Builders of small assembly and packing machines pick light parts from trays and feeders, often where a straight-moving gripper has no room to back off. They need a pneumatic angular gripper with two jaws that swing aside together and centre the work. We supply it to them. They bolt it to a slide or a small robot's wrist and fit their own fingers. It must grip work from outside and from inside.

| Need | Target or limit |
|---|---|
| Volume; works cost | 4,000 a year; €60 at most |
| Size, jaws parallel | 95 x 38 x 21 mm |
| Mass | 125 g |
| Jaw movement | open jaws include 35° or more; each closes 3° or more past parallel |
| Torque at 6 bar, both jaws | 1.29 N m opening, 0.9 N m closing |
| Work | 0.2 kg held at 6 bar by friction (0.2), 30 mm from the jaw axes, lifted at 5 m/s² |
| Load on one jaw at rest | 50 N lengthwise; 1.6 N m about each axis |
| Speed at 6 bar | 30 to 65 ms each way, four cycles a second |
| Repeatability | 0.05 mm |
| Life | 10 million cycles without regreasing |
| Surroundings | air at 2 to 8 bar, filtered to 40 µm; 5 to 60 °C |

It must fit what customers already have:

- Mounting: two M3 threads through the wide faces, 16 mm apart, 7.5 mm above the base, with 5 H8 sleeve seats; the same pair in the base.
- Air: two M3 ports on one narrow side.
- Sensing: 8 mm series T-slot magnetic switches, for both end positions.
- Fingers: M3 screw, 2.5 H8 dowel, M3 screw, in line at 4.5 mm pitch.

The maker is a pneumatics firm with turning, milling, grinding and assembly. It buys in castings, forgings, sintered and sheet metal parts, plastic mouldings, extrusions, heat treatment, coatings and catalogue parts.

The designer's answer:

**Torque out of a 21 mm thickness**

The opening torque and the thickness limit fight each other, so I start there. A 20 mm bore in a 21 mm body leaves walls of 0.5 mm and no room for a closure. A 12 mm bore gives 68 N at 6 bar, about 55 N after the seals, and would need a lever of over 23 mm before friction. I take 16 mm: 201 mm² x 0.6 N/mm² = 121 N pushing and, with a 6 mm rod, 104 N pulling. I allow 13 N for the seals, an estimate.

That leaves 108 N, so I need at least 12 mm of lever before friction. A rack between two toothed jaws needs a pitch radius of 12 mm. With 2 mm for half the rack and 6 mm of jaw root outside each pivot, the width is 2 x (12 + 2 + 6) = 40 mm, over the limit. A slanted slot does better. Each jaw gets a 9 mm arm with a pin, and the pin runs in a slot at 50° in a link on the rod. The lever is 9 / cos 50° = 14 mm, with the pivots only 11 mm from the centre. The arm cannot grow much: with the jaws open, the two arm ends are 0.9 mm apart.

With a friction coefficient of 0.1 in the slots, opening torque is 108 x 14 / (1 + 0.1 tan 50°) = 1.35 N m, or 1.32 N m after the pivots' friction. At full opening it falls to 1.29 N m. Closing gives about 1.1 N m. The stroke for 4.5° inward and 20° outward is 14 x (sin 4.5° + sin 20°) = 5.9 mm. Both jaws hang on one link, so they centre the work.

**A cylinder above the mounting holes**

The obvious cylinder is a through bore with a cover at the base. But the mounting holes lie 8 mm either side of the centre, exactly at the wall of a 16 mm bore. So the bore is blind. Its floor is at 11 mm, 2 mm above the M3 threads, and it is closed from the jaw end by a brass rod guide under a 17 mm retaining ring. The cylinder widens upward from 16 to 16.5 and 17 mm through 15° cones. The guide's seal passes the ring groove and the piston's seal passes the upper port without being squeezed there. The price is a wall of 0.6 mm between the ring groove and the wide face.

The lower port enters beside the piston's foot and the upper one just under the guide. A brass restrictor with a 0.5 mm hole sits behind each. I estimate 44 ms to open and 55 ms to close. Adjustable throttles would add parts and leakage paths for a speed that the brief already fixes.

The piston is turned acetal: light, and it slides on the anodised bore. A moulded one would have a parting line across the seal groove. It carries a ferrite ring magnet, which the switches read through the aluminium. The stainless rod goes through the piston and clamps it between its own collar and a washer. The piston's foot on the bore floor ends closing, and the collar on the guide's hub ends opening.

**Where the jaw loads go**

One jaw must bear 1.6 N m at rest. Sideways, that is about 103 N at the middle finger hole, and it reaches the pivots 13 mm above the body's shoulder. If one post takes it all, the stress at its foot is 103 x 13 / 18 mm³ = 74 MPa. Damp polyamide yields well below that, so the pivots cannot sit in a moulded head. Four posts of the aluminium body carry them, and the moulded cap only covers.

The pivots are 3 mm dowels in phosphor-bronze bushes pressed into the jaws. Needle bearings cost more, and over a 24.5° swing their needles would keep working the same spots. Each bush reaches from post to post with 0.07 mm of end play. The side moment goes into two lands 5.8 mm apart: 276 N each, about 51 MPa.

About the swing axis, 1.6 N m puts 1,600 / 9 = 178 N on one drive pin. The link is forked, so a cheek on each side of the arm shares it. At 6 bar a pin carries about 75 N on 3.2 mm of contact, a Hertz pressure near 750 MPa; at 178 N it is about 1,160 MPa. Both are for hardened steel only, so jaw and link are 420 stainless and the pins are bearing steel. A load on one jaw also pushes the link sideways. Its corners run in hollowed ways in the posts, 17.8 mm across, so the rod is not bent.

**Making 4,000 for €60**

The cost aim decides the body. Machined from plain bar, every body would need two undercut T-slots milled. Its own extruded section brings slots and crowned sides along, and about 260 m a year is enough to pay for a simple die. Posts, bore, ports and holes are then milled, and the bore is honed. It is hard anodised for wear; the 25 µm coat closes a bore by as much, so the H8 fits are cut 0.035 mm over.

Jaws and link are investment cast close to shape, so that hardened steel is ground only where it works: faces, bores, slots and corners. Laser-cut jaws come close in cost, but their edges would need chamfering afterwards. Rod, guide, bushes and restrictors are turned from bar. Cap and band are moulded in PA6. Pins, O-rings, magnet, screws, washer and retaining ring come from catalogues.

The band fills the gap between shoulder and cap and shuts the tops of the T-slots. To save screws, four props on it end 0.25 mm under the pivot bushes, which hold it down. The cap snaps into the band.

**Putting it together and getting back in**

The restrictors are pressed in first. The piston goes in with its seals, magnet and rod, then the guide and the retaining ring, and the cylinder can be leak-tested before any jaw is on. The link drops onto the rod's tongue and takes its screw from above, and the band slides over the posts. The slots are open outward, so each jaw comes down with its pin already pressed in. The pivot pin slides through the back post and is tight only in the front one, which rests on the anvil, so no post is bent. The cap goes on last.

For service, once the fingers are off, the cap pulls off by hand, and a punch through a 2.4 mm hole in each front post drives the pivot pin out. There is no wiring inside. Hoses and switches are the customer's and stay on the fixed body.

**Check against the brief**

- Size: met, 82 x 34 x 19 mm with the jaws parallel, 82.4 mm long when closed.
- Mass: met, 110 g.
- Jaw movement: met, 40° included and 4.5° past parallel.
- Opening torque: to be tested. The calculated 1.29 N m at full opening has no margin and rests on assumed friction. If it falls short, steeper slots must lengthen the lever.
- Closing torque: met by calculation, about 1.08 N m at the worst position.
- Work: met at 6 bar. 18 N a jaw at 30 mm holds 7.2 N by friction; 3.0 N is needed. From inside, 21.5 N a jaw holds 8.6 N. At 2 bar only about 1.7 N is held, too little for 0.2 kg.
- Jaw loads: strength met by calculation. The posts see 74 MPa sideways, 1,600 / 11 x 13 / 34 mm³ = 56 MPa in twist and 50 / 30 mm² = 2 MPa lengthwise; 6063-T6 yields at 160 MPa or more. Across a finger hole it is about 130 MPa, and hardened 420 bears over 1,000. About the swing axis, closing air at 6 bar alone balances 104 x 14 = 1.45 N m, so 1.6 N m may push the jaw to its stop. Holding it parallel takes 6.6 bar; whether it must hold at 6 is a question for the buyer.
- Speed, cycle rate, repeatability and life: to be tested.
- Air and temperature: 8 bar and the filter grade are allowed for, with 0.8 x 8.25 / 1.25 = 5 MPa in the cylinder wall and 0.5 mm holes for 40 µm grains; running at 2 bar and at 5 and 60 °C is to be tested.
- Mounting, ports and finger pattern: met. M3 with 5 H8 seats, 16 mm apart and 7.5 mm up, and again in the base; two M3 ports on one narrow side; 3.2, 2.5 H8 and 3.2 mm finger holes at 4.5 mm.
- Sensing: to be tested. I estimate a switching window of 7.4 mm, longer than the stroke, so each switch must be set by the window's edge.
- Volume: not shown. The processes suit 4,000 a year, but the machine hours have to be added up.
- Cost: not costed. The extruded section, castings, plain bushes and screwless covers serve it, but prices and machining times must be summed against €60 before release.

Some weak spots stay open. Without air only seal friction holds the jaws, so a machine that must keep its grip needs a check valve outside. The jaw slots have no wiper, so fine dust gets in; I have to ask the buyer how much there is. A jaw tip can shake sideways by an estimated 0.16 mm; if the 0.05 mm repeatability applies sideways too, the bushes' end play and bore clearance must shrink. Band and cap float by the props' 0.25 mm.

design.py (build123d, millimetres) builds the pieces and their assembly, and ends with product, the parts list, where each made piece names the folder of its shop programs. Its other words: bodies: what moves as one, the first standing still; joins: how the copies of a body hold; joints: a tree, each at 0 in the pose drawn; flexible: thin and springy; stops: copies that meet at the end of a range; loops: pins that close a linkage; order: each copy with the way it comes from, and how far; show: about six seconds of the product at work; stands: false if it is held, hung or bolted down; mounted: what a wall, door or bench holds; along: threaded on before the wire is fixed; part_of: the larger machine; yearly: how many are made in a year; spec: the ratings, loads, sizes and flows of such a product; drives: what moves each axis; tools: tool points with their payload; tolerances: datums, sizes and fits that matter, by piece.

FILE: design.py
"""Pneumatic angular two-jaw gripper, size 16, double acting.

The gripper's own frame: Z from the base to the jaw tips, X across the wide face, Y through the thickness.
A piston in a blind bore moves a forked, slotted link; a pin in each jaw's arm runs in its slots.
"""

from math import acos, cos, degrees, pi, radians, sin, sqrt, tan

from build123d import *


# Section shared by body, band and cap
WIDTH = 33.4
THICK = 19
CROWN_R = 50  # of the narrow sides
EDGE_R = 0.7
DRAFT = 0.6  # on moulded walls
LEAD_IN = 0.3
EDGE_BREAK = 0.2
ROOT_FILLET = 0.3  # inside the mouldings

# Body
SHOULDER_Z = 46
COAT = 0.025  # hard anodising: each face grows by half of it, so that a bore or gap closes by the whole
COAT_ROOM = COAT + 0.01  # H8 fits are cut so much larger, and end in the middle of their tolerance
T_MOUTH, T_WIDTH = 5.3, 6.6  # T-slot for 8 mm series magnetic switches
T_LIP_X, T_FLOOR_X, T_CORNER_R = 15.1, 11.9, 0.4
M3, M3_CORE, M3_PITCH = 3, 2.5, 0.5
MOUNT_PITCH, MOUNT_Z = 16, 7.5
MOUNT_THREAD = 7.5  # from each wide face
SLEEVE_D, SLEEVE_DEPTH = 5, 1.5  # seat 5 H8 for a centring sleeve
BASE_THREAD, BASE_DRILL = 5.5, 7  # second pair of M3 holes, in the base
PORT_Y, PORT_Z, PORT_PITCH = -5.8, 12.4, 23  # M3 air ports
PORT_FLAT_X, PORT_FLAT_W = 15.9, 7
PORT_THREAD, PORT_DRILL = 4, 5
PASSAGE_D, PASSAGE_DEPTH = 1.5, 11.6
DRILL_POINT = 118

# Cylinder. It narrows from its mouth in two cones, and each seal stands free until its own cone takes it:
# the guide seal (16.95 across) passes the ring's groove in the mouth, the piston seal (16.43) the closing port in the seat.
BORE_D, FLOOR_Z = 16, 11  # H8, honed
SEAT_D, SEAT_Z = 16.5, 34  # H8, for the guide seal
MOUTH_D, MOUTH_Z = 17, 40.2
SEAL_CONE = 15  # degrees, wherever a seal is led in
RING_Z, RING_GROOVE_D, RING_GROOVE_W = 40.5, 17.8, 1.1  # for DIN 472 17 x 1
WAY_D = 17.8  # H8, between the posts, whose hollow corners guide the slotted link

# The four posts that carry the pivots
POST_X0, POST_X1 = 6, 14.5
POST_Y0, POST_Y1 = 4.15, 8
POST_FACE_BAND = 0.01  # plus or minus, on each post's inner face
POST_TOP_Z, POST_R, POST_CHAMFER = 63, 0.8, 0.6

# Dowel pins, ISO 8734. A drive pin is tight in its jaw's arm. A pivot pin slides through the back post
# and is tight only in the front one, where it stops on a shoulder; a punch reaches it there for service.
PIN_D, PIVOT_PIN_L, DRIVE_PIN_L = 3, 14, 8
ARM_BORE, DRIVE_PIN_D = PIN_D, PIN_D + 0.01  # an oversize pin, since no smaller hole can be ground
PIVOT_SLIDE, PIVOT_PRESS, PUNCH_D = PIN_D + 0.01, PIN_D - 0.02, 2.4

# Pivot bushes. Pressed into the jaws, they reach from post to post, and their two ends take the side moment.
BUSH_D, BUSH_TIGHT, BUSH_END_D = 5.5, 0.025, 5.4  # 5.5 H6/s7
BUSH_BORE, POCKET_D = PIN_D + 0.015, 3.3  # the middle is relieved, and holds grease
BUSH_COLLAR_D, BUSH_COLLAR_T = 6.8, 0.5
END_PLAY = 0.07
BUSH_FACE_BAND = 0.015  # plus or minus, on each end
BUSH_L = 2 * POST_Y0 - COAT - END_PLAY

# Button head screws, ISO 7380 M3 x 6, one in each end of the rod, and the piston's washer, ISO 7093 M3
SCREW_L, SCREW_HEAD_D, SCREW_HEAD_H, SCREW_RIM_H = 6, 5.7, 1.65, 0.25
SOCKET_AF, SOCKET_DEPTH = 2, 1.1
SCREW_HOLE, WASHER_D, WASHER_T = 3.2, 9, 0.8

# Jaws, about their pivots
PIVOT_X, PIVOT_Z = 11, 59
JAW_T, JAW_W, JAW_L = 4, 8, 23
HUB_R, SHIELD_R, ROOT_R = 6, 8.2, 3  # the shield is concentric with the pivot and keeps the cap's slot shut
JAW_CHAMFER, TIP_R = 0.25, 0.4
FINGER_SCREW_D, FINGER_DOWEL_D = 3.2, 2.5  # the user's finger: two M3 screws and a dowel, 2.5 H8
FINGER_PITCH, FINGER_END = 4.5, 3
OPEN_ANGLE = 20  # outward from parallel: the open jaws include 40 degrees
OVERTRAVEL = 4.5  # inward from parallel, so that the work stops the jaws before the piston does
ARM_L, ARM_R = 9, 2.75
SLOT_ANGLE = 50

SWING = OPEN_ANGLE + OVERTRAVEL
ARM_ANGLE = SLOT_ANGLE  # the arm lies along its slot when the jaws are parallel, where the lever is longest
LEVER = ARM_L / cos(radians(SLOT_ANGLE))  # 14 mm: 1.3 N m opening and 1.1 N m closing at 6 bar, after friction
PARALLEL_STROKE = LEVER * sin(radians(OVERTRAVEL))
STROKE = PARALLEL_STROKE + LEVER * sin(radians(OPEN_ANGLE))  # 5.9 mm

# Slotted link, about its underside
LINK_Z = 42
LINK_W, LINK_T, LINK_H, LINK_FOOT_W = 16, 10.8, 13.5, 12
LINK_D = WAY_D - 0.03  # over the corners, which run between the posts
LINK_WAIST, LINK_HIP = 4.4, 5.4  # the foot dips into the cylinder's mouth; between these heights the link widens
LINK_R, PRONG_R = 0.8, 0.4
FORK_GAP, FORK_Z, FORK_R = JAW_T + 0.2, 3.4, 0.5
KEY_W, KEY_DEPTH = 4.6, 1.2  # across the underside, for the rod's tongue
SCREW_SEAT_D, SCREW_SEAT_Z = 6, 2.4
SLOT_W, SLOT_RUN_OUT = DRIVE_PIN_D + 0.03, 1.8
SLOT_SPARE = 0.8  # of ground flank, beyond the pin's last place

# Piston
PISTON_D, PISTON_L = 15.9, 13
STOP_D, STOP_H = 12.5, 2.5
RECESS_D, RECESS_DEPTH = 9.4, 2.8  # for screw and washer
AIR_SLOT_W, AIR_SLOT_DEPTH = 1.5, 1  # lets air under the stop
PISTON_GROOVE_D, PISTON_GROOVE_W, PISTON_GROOVE_Z = 12.5, 2.65, 4.3
CORE_GROOVE_D, CORE_GROOVE_W = 7.6, 1.4  # for the seal between piston and rod
MAGNET_D, MAGNET_BORE, MAGNET_H, MAGNET_PLAY = 15, 10, 4, 0.2

# Piston rod, about the underside of its collar
ROD_Z = FLOOR_Z + PISTON_L
ROD_D, ROD_PLAY, ROD_END_D = 6, 0.04, 5.4  # the ends pass through the seals without touching
COLLAR_D, COLLAR_T = 12, 1.5
PISTON_NIP = 0.03  # the washer clamps the piston by so much before it seats on the rod
SPIGOT_L = PISTON_L - RECESS_DEPTH - PISTON_NIP
ROD_L = LINK_Z + KEY_DEPTH - ROD_Z
TONGUE_W, TONGUE_H = KEY_W - 0.1, KEY_DEPTH + 0.2  # keeps the rod from turning while the screws are tightened
ROD_THREAD, ROD_DRILL = 6.5, 8

# Rod guide, about the underside of its flange. Its rim sits on the upper cone, under the retaining ring.
GUIDE_H, GUIDE_PLAY, GUIDE_RIM_D, GUIDE_HUB_D = 4.2, 0.04, 16.9, 11
GUIDE_GROOVE_D, GUIDE_GROOVE_Z, ROD_GROOVE_D, GUIDE_GROOVE_W = 14, 0.6, 8.6, 2
GUIDE_Z = RING_Z - GUIDE_H
GUIDE_HUB_L = GUIDE_Z - ROD_Z - COLLAR_T - STROKE  # the hub ends the opening stroke

# Seals (bore, cord) and retaining ring
PISTON_SEAL, ROD_SEAL = (12, 2), (5.8, 1.5)  # they slide, and are squeezed 11%
GUIDE_SEAL, CORE_SEAL = (13.5, 1.5), (5.8, 1)  # they rest, and are squeezed 15 and 17%
RING_T, RING_BACK, RING_TIP = 1, 2.1, 1.1
RING_LUG, RING_LUG_H, RING_HOLE = 3.4, 3.9, 1.7
RING_GAP = 3.4  # as fitted; closed, the ring passes the cylinder's mouth

# Restrictors
RESTRICTOR_D, RESTRICTOR_L, RESTRICTOR_TIGHT = 2, 2, 0.02
ORIFICE_D = 0.5  # about 44 ms to open and 55 ms to close at 6 bar
RESTRICTOR_DEPTH = 7.8

# Band
BAND_H, TAB_H = 3.8, 2.8
BAND_PLAY, BAND_FLOOR = 0.1, 1.5
LEDGE_Z, LEDGE_L = 2.2, 10  # the cap's hooks catch under it
PROP_W, PROP_T = 3, 1.3  # four props reach up to the pivot bushes, which hold the band down
PROP_PLAY = 0.25  # the bushes turn clear of the props, also when the polyamide is damp and warm

# Cap, about its rim
CAP_Z = SHOULDER_Z + BAND_H
CAP_H = 18
CAP_WALL, CAP_INNER_R = 1.2, 0.4
ROOF_RX, ROOF_RY = 50, 33
BLEND_R = {0: 7.5, 2.5: 6.7, 5: 4.8, 7.5: 2.8, 10: 1.2}  # roof into narrow side, by distance from the middle plane
JAW_SLOT_W, JAW_SLOT_X = 4.9, 7.2  # wider at the rim, so that the draft leaves 4.5 in the roof
JAW_SLOT_BEVEL_Z = 17  # below this the slot's end is bevelled to clear the jaw's shield
HOOK_PITCH, HOOK_W, HOOK_T, HOOK_L = 7, 0.9, 2, 3.6  # four snap hooks, each the end of a rib
BARB_H, BARB_LAND = 0.6, 0.4
BARB_BACK = 30  # degrees off square: the cap lets go at a pull of about 30 N

SIDES = (1, -1)
TAPER = tan(radians(DRAFT))
ON_BASE = (Align.CENTER, Align.CENTER, Align.MIN)


def polar(radius, angle):
    return Vector(radius * cos(radians(angle)), radius * sin(radians(angle)))


def point_length(d):
    """Height of a twist drill's cone."""
    return d / 2 / tan(radians(DRILL_POINT / 2))


def cone_length(wide, narrow):
    """Length of a seal's lead-in between two diameters."""
    return (wide - narrow) / 2 / tan(radians(SEAL_CONE))


def side_x(y, inset=0):
    """Where the crowned narrow side lies at y."""
    return WIDTH / 2 - CROWN_R + sqrt((CROWN_R - inset) ** 2 - y**2)


def drive_pin_at(angle):
    """X and Z of the right jaw's drive pin, with the jaw opened by angle from parallel."""
    return Vector(PIVOT_X, PIVOT_Z) + polar(ARM_L, 180 + ARM_ANGLE - angle)


def outline():
    """Flat wide faces, crowned narrow sides, rounded edges."""
    x, y = side_x(THICK / 2), THICK / 2
    with BuildSketch() as section:
        with BuildLine():
            for side in SIDES:
                ThreePointArc((side * x, -y), (side * WIDTH / 2, 0), (side * x, y))
                Line((-x, side * y), (x, side * y))
        make_face()
        fillet(section.vertices(), EDGE_R)
    return section.sketch


def sensor_slots():
    slope_x = T_LIP_X - (T_WIDTH - T_MOUTH) / 2
    half = [(WIDTH, T_MOUTH / 2), (T_LIP_X, T_MOUTH / 2), (slope_x, T_WIDTH / 2), (T_FLOOR_X, T_WIDTH / 2)]
    with BuildSketch() as slots:
        Polygon(*half, *[(x, -y) for x, y in reversed(half)], align=None)
        fillet(slots.vertices().group_by(Axis.X)[0], T_CORNER_R)
        mirror(about=Plane.YZ)
    return slots.sketch


def half_section(*corners):
    """A turned shape's section from its (diameter, z) corners, to be revolved about Z."""
    with BuildSketch(Plane.XZ) as section:
        with BuildLine():
            Polyline(*[(d / 2, z) for d, z in corners], close=True)
        make_face()
    return section.sketch


def drilled(d, depth):
    """The room that a twist drill leaves, from z = 0 downward."""
    with BuildPart() as hole:
        revolve(half_section((0, 0), (d, 0), (d, -depth), (0, -depth - point_length(d))), Axis.Z)
    return hole.part


POST_CENTRES = [(sx * (POST_X0 + POST_X1) / 2, sy * (POST_Y0 + POST_Y1) / 2) for sx in SIDES for sy in SIDES]
PORT_HEIGHTS = (PORT_Z, PORT_Z + PORT_PITCH)
BORE_TOP_Z = SEAT_Z - cone_length(SEAT_D, BORE_D)
SEAT_TOP_Z = MOUTH_Z - cone_length(MOUTH_D, SEAT_D)


def make_body():
    cross_holes = [Plane((sx * MOUNT_PITCH / 2, sy * THICK / 2, MOUNT_Z), z_dir=(0, sy, 0)) for sx in SIDES for sy in SIDES]
    base_holes = [Plane((sx * MOUNT_PITCH / 2, 0, 0), z_dir=(0, 0, -1)) for sx in SIDES]
    ports = [Plane((-PORT_FLAT_X, PORT_Y, z), z_dir=(-1, 0, 0)) for z in PORT_HEIGHTS]
    back, front = ([Plane((sx * PIVOT_X, sy * POST_Y1, PIVOT_Z), z_dir=(0, sy, 0)) for sx in SIDES] for sy in SIDES)
    bore, seat, mouth, ways, groove, sleeve = (d + COAT_ROOM for d in (BORE_D, SEAT_D, MOUTH_D, WAY_D, RING_GROOVE_D, SLEEVE_D))
    with BuildPart() as body:
        # Extruded section
        extrude(outline(), SHOULDER_Z, dir=(0, 0, 1))
        chamfer(body.edges().filter_by(Plane.XY), EDGE_BREAK)
        extrude(sensor_slots(), SHOULDER_Z, dir=(0, 0, 1), mode=Mode.SUBTRACT)

        # Posts
        with BuildSketch(Plane.XY.offset(SHOULDER_Z)):
            with Locations(*POST_CENTRES):
                RectangleRounded(POST_X1 - POST_X0, POST_Y1 - POST_Y0, POST_R)
        extrude(amount=POST_TOP_Z - SHOULDER_Z)
        chamfer(body.edges().group_by(Axis.Z)[-1], POST_CHAMFER)

        # Blind bore, seat of the rod guide, mouth with the ring's groove, and the link's ways between the posts
        cylinder = half_section(
            (0, FLOOR_Z), (bore, FLOOR_Z), (bore, BORE_TOP_Z), (seat, SEAT_Z), (seat, SEAT_TOP_Z), (mouth, MOUTH_Z),
            (mouth, RING_Z), (groove, RING_Z), (groove, RING_Z + RING_GROOVE_W), (mouth, RING_Z + RING_GROOVE_W),
            (mouth, SHOULDER_Z - LEAD_IN), (mouth + 2 * LEAD_IN, SHOULDER_Z), (ways, SHOULDER_Z),
            (ways, POST_TOP_Z - POST_CHAMFER), (ways + 2 * POST_CHAMFER, POST_TOP_Z), (0, POST_TOP_Z))
        revolve(cylinder, Axis.Z, mode=Mode.SUBTRACT)

        # Pivot holes
        with Locations(*back):
            CounterSinkHole(PIVOT_SLIDE / 2, PIN_D / 2 + LEAD_IN, POST_Y1, 90)
            Hole(PIVOT_PRESS / 2, POST_Y1 + PIVOT_PIN_L / 2)
        with Locations(*front):
            CounterSinkHole(PUNCH_D / 2, PUNCH_D / 2 + EDGE_BREAK, POST_Y1, 90)

        # Mounting holes with sleeve seats, in both wide faces and in the base
        with Locations(*cross_holes[::2]):
            Hole(M3_CORE / 2, THICK)
        with Locations(*base_holes):
            add(drilled(M3_CORE, BASE_DRILL), mode=Mode.SUBTRACT)
        for holes, thread in ((cross_holes, MOUNT_THREAD), (base_holes, BASE_THREAD)):
            with Locations(*holes):
                CounterSinkHole(sleeve / 2, sleeve / 2 + EDGE_BREAK, SLEEVE_DEPTH, 90)
                with Locations((0, 0, -SLEEVE_DEPTH)):
                    CounterSinkHole(M3 / 2, M3 / 2 + EDGE_BREAK, thread - SLEEVE_DEPTH, 90)

        # Air ports: flat, thread, restrictor seat and passage into the bore
        with Locations(*[(-PORT_FLAT_X, 0, z) for z in PORT_HEIGHTS]):
            Box(WIDTH / 2, THICK / 2, PORT_FLAT_W, align=(Align.MAX, Align.MAX, Align.CENTER), mode=Mode.SUBTRACT)
        with Locations(*ports):
            Hole(M3 / 2, PORT_THREAD)
            add(drilled(M3_CORE, PORT_DRILL), mode=Mode.SUBTRACT)
            Hole(RESTRICTOR_D / 2, RESTRICTOR_DEPTH)
            Hole(PASSAGE_D / 2, PASSAGE_DEPTH)
    return body.part


def barb_recess():
    with BuildPart() as recess:
        Box(LEDGE_L, 2 * (POST_Y1 + BARB_H + 2 * BAND_PLAY), LEDGE_Z, align=ON_BASE)
        fillet(recess.edges() - recess.edges().group_by(Axis.Z)[0], EDGE_BREAK)
    return recess.part


PROP_H = PIVOT_Z - BUSH_END_D / 2 - PROP_PLAY - SHOULDER_Z


def make_band():
    floor_x = LINK_W / 2 + 2 * BAND_PLAY
    wall_x = POST_X1 + BAND_PLAY
    with BuildPart() as band:
        # Frame round the posts, with a tab into each jaw slot of the cap
        extrude(outline(), BAND_H + TAB_H, dir=(0, 0, 1), taper=DRAFT)
        with BuildSketch(Plane.YZ):
            with Locations((0, BAND_H)):
                Rectangle(2 * THICK, TAB_H, align=(Align.CENTER, Align.MIN))
                Trapezoid(JAW_SLOT_W - 2 * BAND_PLAY, TAB_H, 90 - DRAFT, align=(Align.CENTER, Align.MIN), mode=Mode.SUBTRACT)
        extrude(amount=WIDTH, both=True, mode=Mode.SUBTRACT)
        with BuildSketch():
            RectangleRounded(2 * wall_x, 2 * (POST_Y1 + BAND_PLAY), POST_R)
        extrude(amount=BAND_H + TAB_H, taper=-DRAFT, mode=Mode.SUBTRACT)

        # Floors under the jaws: they shut the sensor slots
        with BuildSketch() as floors:
            with Locations((floor_x, 0)):
                Rectangle(wall_x + CAP_WALL / 2 - floor_x, 2 * (POST_Y0 - BAND_PLAY), align=(Align.MIN, Align.CENTER))
            fillet(floors.vertices().filter_by_position(Axis.X, 0, wall_x), EDGE_BREAK)
            mirror(about=Plane.YZ)
        extrude(amount=BAND_FLOOR, dir=(0, 0, 1))
        fillet([edge for edge in band.edges(Select.NEW) if edge.center().Z > 0], ROOT_FILLET)

        # Props, against the posts' inner faces
        with BuildSketch(Plane.XY.offset(BAND_FLOOR)):
            with GridLocations(2 * PIVOT_X, 2 * (POST_Y0 - BAND_PLAY) - PROP_T, 2, 2):
                Rectangle(PROP_W, PROP_T)
        extrude(amount=PROP_H - BAND_FLOOR, taper=DRAFT)
        roots = band.edges().filter_by(Axis.X).filter_by_position(Axis.Z, BAND_FLOOR - BAND_PLAY, BAND_FLOOR + BAND_PLAY)
        fillet(roots.filter_by_position(Axis.Y, -POST_Y0 + PROP_T, POST_Y0 - PROP_T), ROOT_FILLET)

        # Recesses for the barbs of the cap's hooks
        add(barb_recess(), mode=Mode.SUBTRACT)
    return band.part


def cap_form(wall=0):
    """The cap's outer form, whose sides carry on the band's, or, with a wall, the room inside it."""
    with BuildPart() as form:
        for y in sorted({side * y for y in BLEND_R for side in SIDES}):
            crown = CAP_H - ROOF_RY + sqrt(ROOF_RY**2 - y**2)
            with BuildSketch(Plane.XZ.offset(y)) as section:
                with Locations((0, -BAND_H)):
                    Trapezoid(2 * side_x(y, wall), 2 * CAP_H, 90 - DRAFT, align=(Align.CENTER, Align.MIN))
                with Locations((0, crown - ROOF_RX)):
                    Circle(ROOF_RX - wall, mode=Mode.INTERSECT)
                fillet(section.vertices().group_by(Axis.Y)[-1], max(BLEND_R[abs(y)] - wall, CAP_INNER_R))
        loft()
        with BuildSketch(Plane.YZ):
            Trapezoid(THICK - 2 * (BAND_H * TAPER + wall), 2 * CAP_H, 90 - DRAFT, align=(Align.CENTER, Align.MIN))
        extrude(amount=WIDTH, both=True, mode=Mode.INTERSECT)
        wide_faces = form.faces().sort_by(Axis.Y)
        creases = [edge for face in (wide_faces[0], wide_faces[-1]) for edge in face.edges().sort_by(Axis.Z)[1:]]
        fillet(creases, CAP_INNER_R if wall else EDGE_R)
    return form.part


def jaw_slots():
    bevel = 2 * CAP_WALL
    with BuildPart() as slots:
        with BuildSketch(Plane.YZ):
            Trapezoid(JAW_SLOT_W, CAP_H, 90 - DRAFT, align=(Align.CENTER, Align.MIN))
        extrude(amount=WIDTH, both=True)
        half = [(JAW_SLOT_X - bevel, 0), (JAW_SLOT_X - bevel, JAW_SLOT_BEVEL_Z - bevel), (JAW_SLOT_X, JAW_SLOT_BEVEL_Z), (JAW_SLOT_X, CAP_H)]
        with BuildSketch(Plane.XZ):
            Polygon(*half, *[(-x, z) for x, z in reversed(half)], align=None)
        extrude(amount=THICK, both=True, mode=Mode.SUBTRACT)
    return slots.part


def ribs():
    """They run up the inside of the wide walls, between the posts, and carry the hooks."""
    depth = THICK / 2 - CAP_WALL / 2 - (POST_Y1 - HOOK_T)
    with BuildPart() as four:
        with BuildSketch():
            with Locations(*[(sx * HOOK_PITCH / 2, sy * (POST_Y1 - HOOK_T + depth / 2)) for sx in SIDES for sy in SIDES]):
                Rectangle(HOOK_W, depth)
        extrude(amount=CAP_H, taper=-DRAFT)
    return four.part


def hooks():
    """Below the rim, with barbs that face outward. The band's long walls spring over them, and its ledges catch."""
    slope = tan(radians(BARB_BACK))
    back, root = POST_Y1 - HOOK_T, LEDGE_Z - BAND_H + BAND_PLAY * slope
    crest = root - BARB_H * slope
    with BuildPart() as four:
        with BuildSketch(Plane.YZ.offset((HOOK_PITCH - HOOK_W) / 2)):
            Polygon((back, 0), (back, -HOOK_L), (POST_Y1, -HOOK_L), (POST_Y1 + BARB_H, crest - BARB_LAND),
                    (POST_Y1 + BARB_H, crest), (POST_Y1, root), (POST_Y1, 0), align=None)
        extrude(amount=HOOK_W, dir=(1, 0, 0))
        mirror(about=Plane.YZ)
        mirror(about=Plane.XZ)
    return four.part


def cap_room():
    with BuildPart() as room:
        add(cap_form(CAP_WALL))
        add(ribs(), mode=Mode.SUBTRACT)
        fillet([edge for edge in room.edges(Select.NEW) if edge.center().Z > 0], ROOT_FILLET)
    return room.part


def make_cap():
    with BuildPart() as cap:
        add(cap_form())
        add(cap_room(), mode=Mode.SUBTRACT)
        add(jaw_slots(), mode=Mode.SUBTRACT)
        add(hooks())
    return cap.part


DRIVE_HOLE = polar(ARM_L, 180 + ARM_ANGLE)
FINGER_HOLES = [(HUB_R - JAW_W / 2, JAW_L - FINGER_END - k * FINGER_PITCH) for k in range(3)]


def jaw_blank():
    """The jaw without its holes: the pivot at the origin, the finger along y, the drive arm toward -x."""
    inner = HUB_R - JAW_W
    root = Vector(inner, sqrt(SHIELD_R**2 - inner**2))
    arm = 180 + ARM_ANGLE
    upper = arm - degrees(acos((SHIELD_R - ARM_R) / ARM_L))
    lower = arm + degrees(acos((HUB_R - ARM_R) / ARM_L))
    with BuildPart() as blank:
        with BuildSketch() as profile:
            with BuildLine():
                Polyline((HUB_R, 0), (HUB_R, JAW_L), (inner, JAW_L), root)
                RadiusArc(root, polar(SHIELD_R, upper), -SHIELD_R)
                Line(polar(SHIELD_R, upper), DRIVE_HOLE + polar(ARM_R, upper))
                CenterArc(DRIVE_HOLE, ARM_R, upper, lower - upper)
                Line(DRIVE_HOLE + polar(ARM_R, lower), polar(HUB_R, lower))
                CenterArc((0, 0), HUB_R, lower, 360 - lower)
            make_face()
            fillet(profile.vertices().sort_by_distance(root)[0], ROOT_R)
            fillet(profile.vertices().group_by(Axis.Y)[-1], TIP_R)
        extrude(amount=JAW_T / 2, both=True)
        chamfer(blank.edges().filter_by(Plane.XY), JAW_CHAMFER)
    return blank.part


JAW_HOLES = [
    ((0, 0), BUSH_D),
    ((DRIVE_HOLE.X, DRIVE_HOLE.Y), ARM_BORE),
    *zip(FINGER_HOLES, (FINGER_SCREW_D, FINGER_DOWEL_D, FINGER_SCREW_D)),
]


def make_jaw():
    with BuildPart() as jaw:
        add(jaw_blank())
        for (x, y), d in JAW_HOLES:
            with Locations(*[Plane((x, y, side * JAW_T / 2), z_dir=(0, 0, side)) for side in SIDES]):
                CounterSinkHole(d / 2, d / 2 + LEAD_IN, JAW_T, 90)
    return jaw.part


def make_pivot_bush():
    end, face, collar = BUSH_L / 2, JAW_T / 2, JAW_T / 2 + BUSH_COLLAR_T
    tight, nose, mouth = BUSH_D + BUSH_TIGHT, BUSH_END_D - 2 * LEAD_IN, BUSH_BORE + 2 * LEAD_IN
    with BuildPart() as bush:
        revolve(half_section(
            (mouth, -end), (nose, -end), (BUSH_END_D, LEAD_IN - end), (BUSH_END_D, -face - LEAD_IN), (tight, -face),
            (tight, face), (BUSH_COLLAR_D, face), (BUSH_COLLAR_D, collar), (BUSH_END_D, collar), (BUSH_END_D, end - LEAD_IN),
            (nose, end), (mouth, end), (BUSH_BORE, end - LEAD_IN), (BUSH_BORE, face), (POCKET_D, face),
            (POCKET_D, -face), (BUSH_BORE, -face), (BUSH_BORE, LEAD_IN - end)), Axis.Z)
    return bush.part


SLOT_WAY = polar(1, SLOT_ANGLE)
SLOT_OUTER = drive_pin_at(-OVERTRAVEL) - Vector(0, LINK_Z)  # the pin's place in the link, jaws closed
SLOT_INNER = drive_pin_at(OPEN_ANGLE) - Vector(0, LINK_Z + STROKE) - SLOT_WAY * SLOT_SPARE


def link_outline():
    """Two slots in a V, open outward so that the jaws can be slid in with their pins."""
    across = polar(SLOT_W / 2, SLOT_ANGLE + 90)
    low, high = SLOT_INNER - across, SLOT_INNER + across
    prong = low + SLOT_WAY * ((LINK_W / 2 - low.X) / SLOT_WAY.X)
    horn = SLOT_OUTER + across + SLOT_WAY * SLOT_RUN_OUT
    top = horn + across * ((LINK_H - horn.Y) / across.Y)
    side = [(LINK_FOOT_W / 2, LINK_WAIST), (LINK_W / 2, LINK_HIP)]
    with BuildSketch() as profile:
        with BuildLine():
            Polyline((0, 0), (LINK_FOOT_W / 2, 0), *side, prong, low)
            ThreePointArc(low, SLOT_INNER - SLOT_WAY * (SLOT_W / 2), high)
            Polyline(high, horn, top, (0, LINK_H), (0, 0))
        make_face()
        fillet([profile.vertices().sort_by_distance(corner)[0] for corner in (*side, horn, top)], LINK_R)
        fillet(profile.vertices().sort_by_distance(prong)[0], PRONG_R)
        mirror(about=Plane.YZ)
    return profile.sketch


def link_blank(d=LINK_D):
    """The link before it is forked."""
    with BuildPart() as blank:
        extrude(Plane.XZ * link_outline(), LINK_T / 2, both=True)
        Cylinder(d / 2, LINK_H, align=ON_BASE, mode=Mode.INTERSECT)
    return blank.part


def make_slotted_link():
    with BuildPart() as link:
        add(link_blank())
        # Keyway for the rod's tongue
        Box(KEY_W, LINK_T, KEY_DEPTH, align=ON_BASE, mode=Mode.SUBTRACT)
        chamfer(link.edges().group_by(Axis.Z)[0].filter_by(Axis.Y).sort_by(Axis.X)[1:-1], LEAD_IN)
        # The screw's head lies below the jaws' arms
        with Locations((0, 0, LINK_H)):
            CounterSinkHole(SCREW_SEAT_D / 2, SCREW_SEAT_D / 2 + LEAD_IN, LINK_H - SCREW_SEAT_Z, 90)
            Hole(SCREW_HOLE / 2)
        # Gap for the arms
        with BuildSketch(Plane.YZ) as gap:
            half = [(FORK_GAP / 2, FORK_Z), (FORK_GAP / 2, LINK_H - LEAD_IN), (FORK_GAP / 2 + LEAD_IN, LINK_H)]
            Polygon(*half, *[(-y, z) for y, z in reversed(half)], align=None)
            fillet(gap.vertices().group_by(Axis.Y)[0], FORK_R)
        extrude(amount=LINK_W, both=True, mode=Mode.SUBTRACT)
    return link.part


TRACK_D = ROD_D - ROD_PLAY
ROD_CONE = cone_length(TRACK_D, ROD_END_D)


def make_piston_rod():
    tongue_z = ROD_L - TONGUE_H
    with BuildPart() as rod:
        revolve(half_section(
            (0, -SPIGOT_L), (ROD_END_D, -SPIGOT_L), (TRACK_D, ROD_CONE - SPIGOT_L), (TRACK_D, 0),
            (COLLAR_D, 0), (COLLAR_D, COLLAR_T), (TRACK_D, COLLAR_T), (TRACK_D, tongue_z - ROD_CONE),
            (ROD_END_D, tongue_z), (ROD_END_D, ROD_L), (0, ROD_L)), Axis.Z)
        # Flats of the tongue
        with Locations(*[(side * (TONGUE_W + ROD_D) / 2, 0, tongue_z) for side in SIDES]):
            Box(ROD_D, ROD_D, TONGUE_H, align=ON_BASE, mode=Mode.SUBTRACT)
        # Both threads are blind, so that no air passes through the rod
        with Locations(Plane.XY.offset(ROD_L), Plane.YX.offset(SPIGOT_L)):
            add(drilled(M3_CORE, ROD_DRILL), mode=Mode.SUBTRACT)
            CounterSinkHole(M3 / 2, SCREW_HOLE / 2, ROD_THREAD, 90)
    return rod.part


MAGNET_Z = PISTON_L - MAGNET_H - MAGNET_PLAY
MAGNET_HUB_D = MAGNET_BORE - MAGNET_PLAY
CORE_GROOVE_Z = PISTON_L - CORE_GROOVE_W


def make_piston():
    groove_top = PISTON_GROOVE_Z + PISTON_GROOVE_W
    with BuildPart() as piston:
        revolve(half_section(
            (RECESS_D + 2 * EDGE_BREAK, 0), (STOP_D - 2 * LEAD_IN, 0), (STOP_D, LEAD_IN), (STOP_D, STOP_H),
            (PISTON_D - 2 * LEAD_IN, STOP_H), (PISTON_D, STOP_H + LEAD_IN),
            (PISTON_D, PISTON_GROOVE_Z), (PISTON_GROOVE_D, PISTON_GROOVE_Z), (PISTON_GROOVE_D, groove_top), (PISTON_D, groove_top),
            (PISTON_D, MAGNET_Z - LEAD_IN), (PISTON_D - 2 * LEAD_IN, MAGNET_Z), (MAGNET_HUB_D, MAGNET_Z),
            (MAGNET_HUB_D, PISTON_L - LEAD_IN), (MAGNET_HUB_D - 2 * LEAD_IN, PISTON_L),
            (CORE_GROOVE_D + 2 * EDGE_BREAK, PISTON_L), (CORE_GROOVE_D, PISTON_L - EDGE_BREAK), (CORE_GROOVE_D, CORE_GROOVE_Z),
            (ROD_D, CORE_GROOVE_Z), (ROD_D, RECESS_DEPTH), (RECESS_D, RECESS_DEPTH), (RECESS_D, EDGE_BREAK)), Axis.Z)
        Box(PISTON_D, AIR_SLOT_W, AIR_SLOT_DEPTH, align=ON_BASE, mode=Mode.SUBTRACT)
    return piston.part


GUIDE_D = SEAT_D - GUIDE_PLAY
GUIDE_RIM_Z = MOUTH_Z - cone_length(MOUTH_D, GUIDE_RIM_D) - GUIDE_Z
GUIDE_CONE_Z = GUIDE_RIM_Z - cone_length(GUIDE_RIM_D, GUIDE_D)
ROD_GROOVE_Z = -GUIDE_GROOVE_W / 2


def make_rod_guide():
    foot, outer_top, inner_top = -GUIDE_HUB_L, GUIDE_GROOVE_Z + GUIDE_GROOVE_W, ROD_GROOVE_Z + GUIDE_GROOVE_W
    with BuildPart() as guide:
        revolve(half_section(
            (ROD_D + 2 * LEAD_IN, foot), (GUIDE_HUB_D - 2 * LEAD_IN, foot), (GUIDE_HUB_D, foot + LEAD_IN), (GUIDE_HUB_D, 0),
            (GUIDE_D - EDGE_BREAK, 0), (GUIDE_D, LEAD_IN),
            (GUIDE_D, GUIDE_GROOVE_Z), (GUIDE_GROOVE_D, GUIDE_GROOVE_Z), (GUIDE_GROOVE_D, outer_top), (GUIDE_D, outer_top),
            (GUIDE_D, GUIDE_CONE_Z), (GUIDE_RIM_D, GUIDE_RIM_Z), (GUIDE_RIM_D, GUIDE_H),
            (ROD_D + 2 * LEAD_IN, GUIDE_H), (ROD_D, GUIDE_H - LEAD_IN),
            (ROD_D, inner_top), (ROD_GROOVE_D, inner_top), (ROD_GROOVE_D, ROD_GROOVE_Z), (ROD_D, ROD_GROOVE_Z),
            (ROD_D, foot + LEAD_IN)), Axis.Z)
    return guide.part


def make_restrictor():
    with BuildPart() as restrictor:
        Cylinder((RESTRICTOR_D + RESTRICTOR_TIGHT) / 2, RESTRICTOR_L, align=ON_BASE)
        chamfer(restrictor.edges().sort_by(Axis.Z)[-1], EDGE_BREAK)
        Hole(ORIFICE_D / 2)
    return restrictor.part


def ring(outside, bore, height):
    with BuildPart() as disc:
        Cylinder(outside / 2, height, align=ON_BASE)
        Hole(bore / 2)
    return disc.part


def o_ring(bore, cord, fitted):
    """Stretched to the diameter that it is fitted on, which thins its cord."""
    thinned = cord * sqrt((bore + cord) / (fitted + cord))
    with BuildPart() as seal:
        Torus((fitted + thinned) / 2, thinned / 2)
    return seal.part


def dowel(d, length):
    end = length / 2
    with BuildPart() as pin:
        revolve(half_section((0, -end), (d - LEAD_IN, -end), (d, LEAD_IN - end), (d, end - LEAD_IN), (d - LEAD_IN, end), (0, end)), Axis.Z)
    return pin.part


def make_pivot_pin():
    return dowel(PIN_D, PIVOT_PIN_L)


def make_drive_pin():
    return dowel(DRIVE_PIN_D, DRIVE_PIN_L)


def make_rod_screw():
    with BuildPart() as screw:
        with BuildSketch(Plane.XZ):
            with BuildLine():
                rim, crown = (SCREW_HEAD_D / 2, SCREW_RIM_H), (M3_CORE / 2, SCREW_HEAD_H)
                Polyline(crown, (0, SCREW_HEAD_H), (0, -SCREW_L), (M3 / 2 - LEAD_IN, -SCREW_L), (M3 / 2, LEAD_IN - SCREW_L),
                         (M3 / 2, 0), (SCREW_HEAD_D / 2, 0), rim)
                RadiusArc(crown, rim, M3)
            make_face()
        revolve(axis=Axis.Z)
        with BuildSketch(Plane.XY.offset(SCREW_HEAD_H)):
            RegularPolygon(SOCKET_AF / 2, 6, major_radius=False)
        extrude(amount=-SOCKET_DEPTH, mode=Mode.SUBTRACT)
    return screw.part


def make_piston_washer():
    return ring(WASHER_D, SCREW_HOLE, WASHER_T)


def make_magnet():
    return ring(MAGNET_D, MAGNET_BORE, MAGNET_H)


def make_piston_seal():
    return o_ring(*PISTON_SEAL, PISTON_GROOVE_D)


def make_guide_seal():
    return o_ring(*GUIDE_SEAL, GUIDE_GROOVE_D)


def make_rod_seal():
    return o_ring(*ROD_SEAL, TRACK_D)


def make_core_seal():
    return o_ring(*CORE_SEAL, TRACK_D)


def make_retaining_ring():
    """As it sits in its groove, with the lugs toward +y."""
    r = RING_GROOVE_D / 2
    lug_x = (RING_GAP + RING_LUG) / 2 - LEAD_IN
    lugs = [(side * lug_x, sqrt((r - RING_LUG_H + RING_LUG / 2) ** 2 - lug_x**2)) for side in SIDES]
    with BuildPart() as clip:
        with BuildSketch():
            Circle(r)
            with Locations((0, (RING_BACK - RING_TIP) / 2)):
                Circle(r - (RING_BACK + RING_TIP) / 2, mode=Mode.SUBTRACT)
            with Locations(*lugs):
                Circle(RING_LUG / 2)
                Circle(RING_HOLE / 2, mode=Mode.SUBTRACT)
            Rectangle(RING_GAP, r, align=(Align.CENTER, Align.MIN), mode=Mode.SUBTRACT)
        extrude(amount=RING_T)
    return clip.part


LYING = Plane((0, 0, THICK / 2), x_dir=(0, -1, 0), z_dir=(-1, 0, 0))


def at(x, y, z):
    """A point of the gripper's own frame, in the product's."""
    return list(LYING.from_local_coords((x, y, z)))


def way(x, y, z):
    return list(LYING.x_dir * x + LYING.y_dir * y + LYING.z_dir * z)

if __name__ == "__main__":
    frame = LYING.location
    halves = [frame, frame * Rot(0, 0, 180)]
    across = Rot(90, 0, 0)
    jaw_places = [half * Pos(PIVOT_X, 0, PIVOT_Z) * across * Rot(0, 0, OVERTRAVEL) for half in halves]
    jaw, bush, restrictor = make_jaw(), make_pivot_bush(), make_restrictor()
    pivot_pin, drive_pin, screw = make_pivot_pin(), make_drive_pin(), make_rod_screw()
    washer_z = ROD_Z - SPIGOT_L - WASHER_T
    restrictor_x = RESTRICTOR_DEPTH - RESTRICTOR_L - PORT_FLAT_X
    assembly = Compound(children=[
        frame * make_body(),  # Body-1
        frame * Pos(0, 0, SHOULDER_Z) * make_band(),  # Band-1
        frame * Pos(0, 0, CAP_Z) * make_cap(),  # Cap-1
        *[place * jaw for place in jaw_places],  # Jaw
        *[place * Pos(DRIVE_HOLE) * drive_pin for place in jaw_places],  # Drive pin
        *[place * bush for place in jaw_places],  # Pivot bush
        *[place * pivot_pin for place in jaw_places],  # Pivot pin
        frame * Pos(0, 0, LINK_Z) * make_slotted_link(),  # Slotted link-1
        frame * Pos(0, 0, ROD_Z) * make_piston_rod(),  # Piston rod-1
        frame * Pos(0, 0, washer_z) * Rot(180, 0, 0) * screw,  # Rod screw-1
        frame * Pos(0, 0, LINK_Z + SCREW_SEAT_Z) * screw,  # Rod screw-2
        frame * Pos(0, 0, washer_z) * make_piston_washer(),  # Piston washer-1
        frame * Pos(0, 0, FLOOR_Z) * make_piston(),  # Piston-1
        frame * Pos(0, 0, FLOOR_Z + PISTON_GROOVE_Z + PISTON_GROOVE_W / 2) * make_piston_seal(),  # Piston seal-1
        frame * Pos(0, 0, ROD_Z - CORE_GROOVE_W / 2) * make_core_seal(),  # Core seal-1
        frame * Pos(0, 0, FLOOR_Z + MAGNET_Z) * make_magnet(),  # Magnet-1
        frame * Pos(0, 0, GUIDE_Z) * make_rod_guide(),  # Rod guide-1
        frame * Pos(0, 0, GUIDE_Z + GUIDE_GROOVE_Z + GUIDE_GROOVE_W / 2) * make_guide_seal(),  # Guide seal-1
        frame * Pos(0, 0, GUIDE_Z) * make_rod_seal(),  # Rod seal-1
        frame * Pos(0, 0, RING_Z) * make_retaining_ring(),  # Retaining ring-1
        *[frame * Pos(restrictor_x, PORT_Y, z) * Rot(0, 90, 0) * restrictor for z in PORT_HEIGHTS],  # Restrictor
    ])

# Supply: air at 2 to 8 bar from a 5/2 valve outside. The port near the base opens the jaws, the one near the cap closes them.
# There is no wire or board inside: magnetic switches, which the user slides into the T-slots, read the piston's magnet.
# It gives 5.6 mT at a switch, which turns on at 2.8, and side lobes of 0.9 mT: each switch has one window, 7.4 long.
# Greased for life at assembly: bore, rod and seals with a lithium-soap cylinder grease, NLGI 1, that suits nitrile;
# slots, drive pins, the link's ways and the bushes' pockets with an extreme-pressure MoS2 grease, NLGI 2.
RATED_BAR, MOST_BAR = 6, 8
OPENING_TIME, OPENING_TORQUE = 0.044, 1290  # seconds, and N mm of both jaws together, at 6 bar
JAW_FORCE, JAW_MOMENT = 50, 1600  # N along a jaw and N mm about each of its axes, standing still
PISTON_AREA = pi / 4 * BORE_D**2
ROD_SIDE_AREA = pi / 4 * (BORE_D**2 - ROD_D**2)
CLOSED_PIN = drive_pin_at(-OVERTRAVEL)
BUSH_FACE_R = (BUSH_BORE + BUSH_END_D) / 4
GRIP_POINT = Vector(PIVOT_X, PIVOT_Z) + Vector(FINGER_HOLES[1]).rotate(Axis.Z, OVERTRAVEL)
SLOT_EXIT = SLOT_WAY * (SLOT_RUN_OUT + LINK_R)  # so far along its slot, a drive pin lifts out
JAWS = (("A", 1, 1), ("B", 2, -1))  # name, copy, side
UP, DOWN, BACK = way(0, 0, 1), way(0, 0, -1), way(0, 1, 0)
HARD_PIN = {"material": "bearing steel 100Cr6", "finish": "steel"}
NITRILE = {"material": "rubber NBR", "finish": "black rubber"}

product = {
    "name": "Pneumatic angular two-jaw gripper, size 16",
    "yearly": 4000,
    "pieces": {
        "Body": {"folder": "body", "material": "aluminium 6063-T6", "finish": "anodised aluminium"},
        "Band": {"folder": "band", "material": "PA6", "finish": "#2f86c4 plastic"},
        "Cap": {"folder": "cap", "material": "PA6", "finish": "#2e2d30 plastic"},
        "Jaw": {"folder": "jaw", "material": "stainless steel 420", "finish": "stainless steel"},
        "Pivot bush": {"folder": "pivot_bush", "material": "phosphor bronze", "finish": "bronze"},
        "Slotted link": {"folder": "slotted_link", "material": "stainless steel 420", "finish": "stainless steel"},
        "Piston rod": {"folder": "piston_rod", "material": "stainless steel 303", "finish": "stainless steel",
                       "threads": [{"male": False, "d": M3, "pitch": M3_PITCH, "from": [0, 0, end], "to": [0, 0, end - out * ROD_THREAD]}
                                   for end, out in ((ROD_L, 1), (-SPIGOT_L, -1))]},
        "Piston": {"folder": "piston", "material": "acetal (POM)", "finish": "white plastic"},
        "Rod guide": {"folder": "rod_guide", "material": "brass C360", "finish": "brass"},
        "Restrictor": {"folder": "restrictor", "material": "brass C360", "finish": "brass"},
        "Drive pin": {"bought": "hardened dowel pin ISO 8734 3x8, 0.01 oversize", **HARD_PIN},
        "Pivot pin": {"bought": "hardened dowel pin ISO 8734 3x14", **HARD_PIN},
        "Rod screw": {"bought": "ISO7380 M3x6"},  # with a locking patch on its thread
        "Piston washer": {"bought": "washer ISO 7093 M3, A2", "material": "stainless steel 304", "finish": "stainless steel"},
        "Piston seal": {"bought": "ORING 12x2", **NITRILE},
        "Guide seal": {"bought": "ORING 13.5x1.5", **NITRILE},
        "Rod seal": {"bought": "ORING 5.8x1.5", **NITRILE},
        "Core seal": {"bought": "ORING 5.8x1", **NITRILE},
        "Magnet": {"bought": "plastic-bonded ferrite ring magnet 15 x 10 x 4, Br 0.27 T, magnetised along its axis", "finish": "dark grey plastic", "grams": 1.5},
        "Retaining ring": {"bought": "internal circlip DIN 472 17x1", "material": "spring steel", "finish": "blackened steel", "flexible": True},
    },
    "bodies": {
        "housing": ["Body-1"],
        "piston": ["Piston-1", "Piston seal-1", "Core seal-1", "Magnet-1", "Piston washer-1", "Piston rod-1",
                   "Slotted link-1", "Rod screw-1", "Rod screw-2"],
        **{f"jaw {name}": [f"Jaw-{n}", f"Pivot bush-{n}", f"Drive pin-{n}"] for name, n, _ in JAWS},
    },
    "joins": [
        ["Cap-1", "Band-1", "snap"],
        ["Retaining ring-1", "Body-1", "snap"],
        *[[f"{piece}-{n}", "Body-1", "press"] for piece in ("Pivot pin", "Restrictor") for n in (1, 2)],
        *[[f"{piece}-{n}", f"Jaw-{n}", "press"] for piece in ("Pivot bush", "Drive pin") for n in (1, 2)],
    ],
    # The sizes that set the jaws' end play, and the two turned press fits
    "tolerances": {
        "Body": {"features": [{"at": [sx * PIVOT_X, sy * POST_Y0, PIVOT_Z - PIN_D], "place": POST_FACE_BAND} for sx in SIDES for sy in SIDES]},
        "Pivot bush": {"features": [{"at": [(BUSH_D + BUSH_TIGHT) / 2, 0, 0], "size": "js7"},
                                    *[{"at": [BUSH_FACE_R, 0, side * BUSH_L / 2], "place": BUSH_FACE_BAND} for side in SIDES]]},
        "Restrictor": {"features": [{"at": [(RESTRICTOR_D + RESTRICTOR_TIGHT) / 2, 0, RESTRICTOR_L / 2], "size": "js7"}]},
    },
    "joints": [
        {"name": "stroke", "type": "slide", "on": "housing", "moves": "piston", "at": at(0, 0, SEAT_Z), "axis": UP, "range": [0, STROKE]},
        *[{"name": f"swing {name}", "type": "hinge", "on": "housing", "moves": f"jaw {name}",
           "at": at(side * PIVOT_X, 0, PIVOT_Z), "axis": way(0, side, 0), "range": [0, SWING]} for name, _, side in JAWS],
    ],
    "loops": [{"between": ["piston", f"jaw {name}"], "type": "slot", "at": at(side * CLOSED_PIN.X, 0, CLOSED_PIN.Y),
               "axis": BACK, "along": way(side * SLOT_WAY.X, 0, SLOT_WAY.Y)} for name, _, side in JAWS],
    "stops": [
        {"joint": "stroke", "at": 0, "between": ["Piston-1", "Body-1"]},
        {"joint": "stroke", "at": STROKE, "between": ["Piston rod-1", "Rod guide-1"]},
    ],
    # Rated: closing at 6 bar; peak: opening at 8 bar; the greased seals take about 13 N of each
    "drives": [{"joint": "stroke", "by": ["Body-1", "Piston-1"], "rated": round(ROD_SIDE_AREA * RATED_BAR / 10),
                "peak": round(PISTON_AREA * MOST_BAR / 10), "speed": round(STROKE / OPENING_TIME), "brake": False}],
    "tools": [{"on": "Jaw-1", "at": at(GRIP_POINT.X, 0, GRIP_POINT.Y), "payload_kg": 0.2}],
    "order": [
        {"put": ["Body-1"]},
        {"put": ["Restrictor-1", "Restrictor-2"], "from": way(-1, 0, 0), "travel": 12},
        {"group": "sealed piston", "steps": [
            {"put": ["Piston-1"]},
            {"put": ["Piston seal-1"], "from": DOWN, "travel": 10},
            {"put": ["Core seal-1", "Magnet-1"], "from": UP, "travel": 8},
            {"put": ["Piston rod-1"], "from": UP, "travel": 14},
            {"put": ["Piston washer-1"], "from": DOWN, "travel": 6},
            {"put": ["Rod screw-1"], "from": DOWN, "travel": 12},  # 0.9 N m
        ]},
        {"put": ["@sealed piston"], "from": UP, "travel": 55},
        {"group": "guide", "steps": [
            {"put": ["Rod guide-1"]},
            {"put": ["Rod seal-1"], "from": UP, "travel": 8},
            {"put": ["Guide seal-1"], "from": DOWN, "travel": 8},
        ]},
        {"put": ["@guide"], "from": UP, "travel": 35},
        {"put": ["Retaining ring-1"], "from": UP, "travel": 25},  # from a setting sleeve, over the bare rod; then the leak test
        {"put": ["Slotted link-1"], "from": UP, "travel": 24},
        {"put": ["Rod screw-2"], "from": UP, "travel": 28},  # 0.9 N m; the link is held by its wide faces, between the posts
        {"put": ["Band-1"], "from": UP, "travel": 20},
        *[step for name, n, side in JAWS for step in (
            {"group": f"pinned jaw {name}", "steps": [
                {"put": [f"Jaw-{n}"]},
                {"put": [f"Pivot bush-{n}", f"Drive pin-{n}"], "from": way(0, -side, 0), "travel": 10},  # then a mandrel sizes the bush
            ]},
            {"put": [f"@pinned jaw {name}"], "path": [way(side * SLOT_EXIT.X, 0, SLOT_EXIT.Y), way(0, 0, 20)]},
            {"put": [f"Pivot pin-{n}"], "from": BACK, "travel": 20},  # the front post lies on the anvil, so that no post is bent
        )],
        {"put": ["Cap-1"], "from": UP, "travel": 36},
    ],
    "show": [
        {"move": {"stroke": STROKE}, "seconds": 1.2},
        {"move": {"stroke": 0}, "seconds": 1.2},
        {"move": {"stroke": STROKE}, "seconds": 0.8},
        {"move": {"stroke": PARALLEL_STROKE}, "seconds": 1},
        {"move": {"stroke": STROKE}, "seconds": 0.8},
        {"move": {"stroke": 0}, "seconds": 1},
    ],
    "stands": False,
    "mounted": ["Body-1"],
    "part_of": "pick-and-place robot",
    "spec": {
        "grams": 110,
        "size": [PIVOT_Z + JAW_L, 2 * (PIVOT_X + HUB_R), THICK],
        "mates": [["Body-1", "M3"]],
        # Each jaw takes half of the piston's force
        "work": [{"drive": "stroke", "by": "fluid", "out": f"swing {name}", "travel": SWING, "newtons": OPENING_TORQUE / 2,
                  "rated": round(PISTON_AREA * RATED_BAR / 10 / 2)} for name, _, _ in JAWS],
        "loads": [
            {"in": "Body-1", "bar": MOST_BAR},
            {"on": "Jaw-1", "newtons": JAW_FORCE, "way": UP, "at": at(GRIP_POINT.X, 0, GRIP_POINT.Y)},
            {"on": "Jaw-1", "newtons": round(JAW_MOMENT / (GRIP_POINT.Y - PIVOT_Z)), "way": BACK, "at": at(GRIP_POINT.X, 0, GRIP_POINT.Y)},
            {"joint": "swing A", "newton_metres": JAW_MOMENT / 1000},
        ],
        "flows": [{"of": "air", "bar": MOST_BAR, "in": at(1 - PORT_FLAT_X, PORT_Y, z), "out": at(0, -(BORE_D + STOP_D) / 4, z), "bore": ORIFICE_D}
                  for z in PORT_HEIGHTS],
    },
}
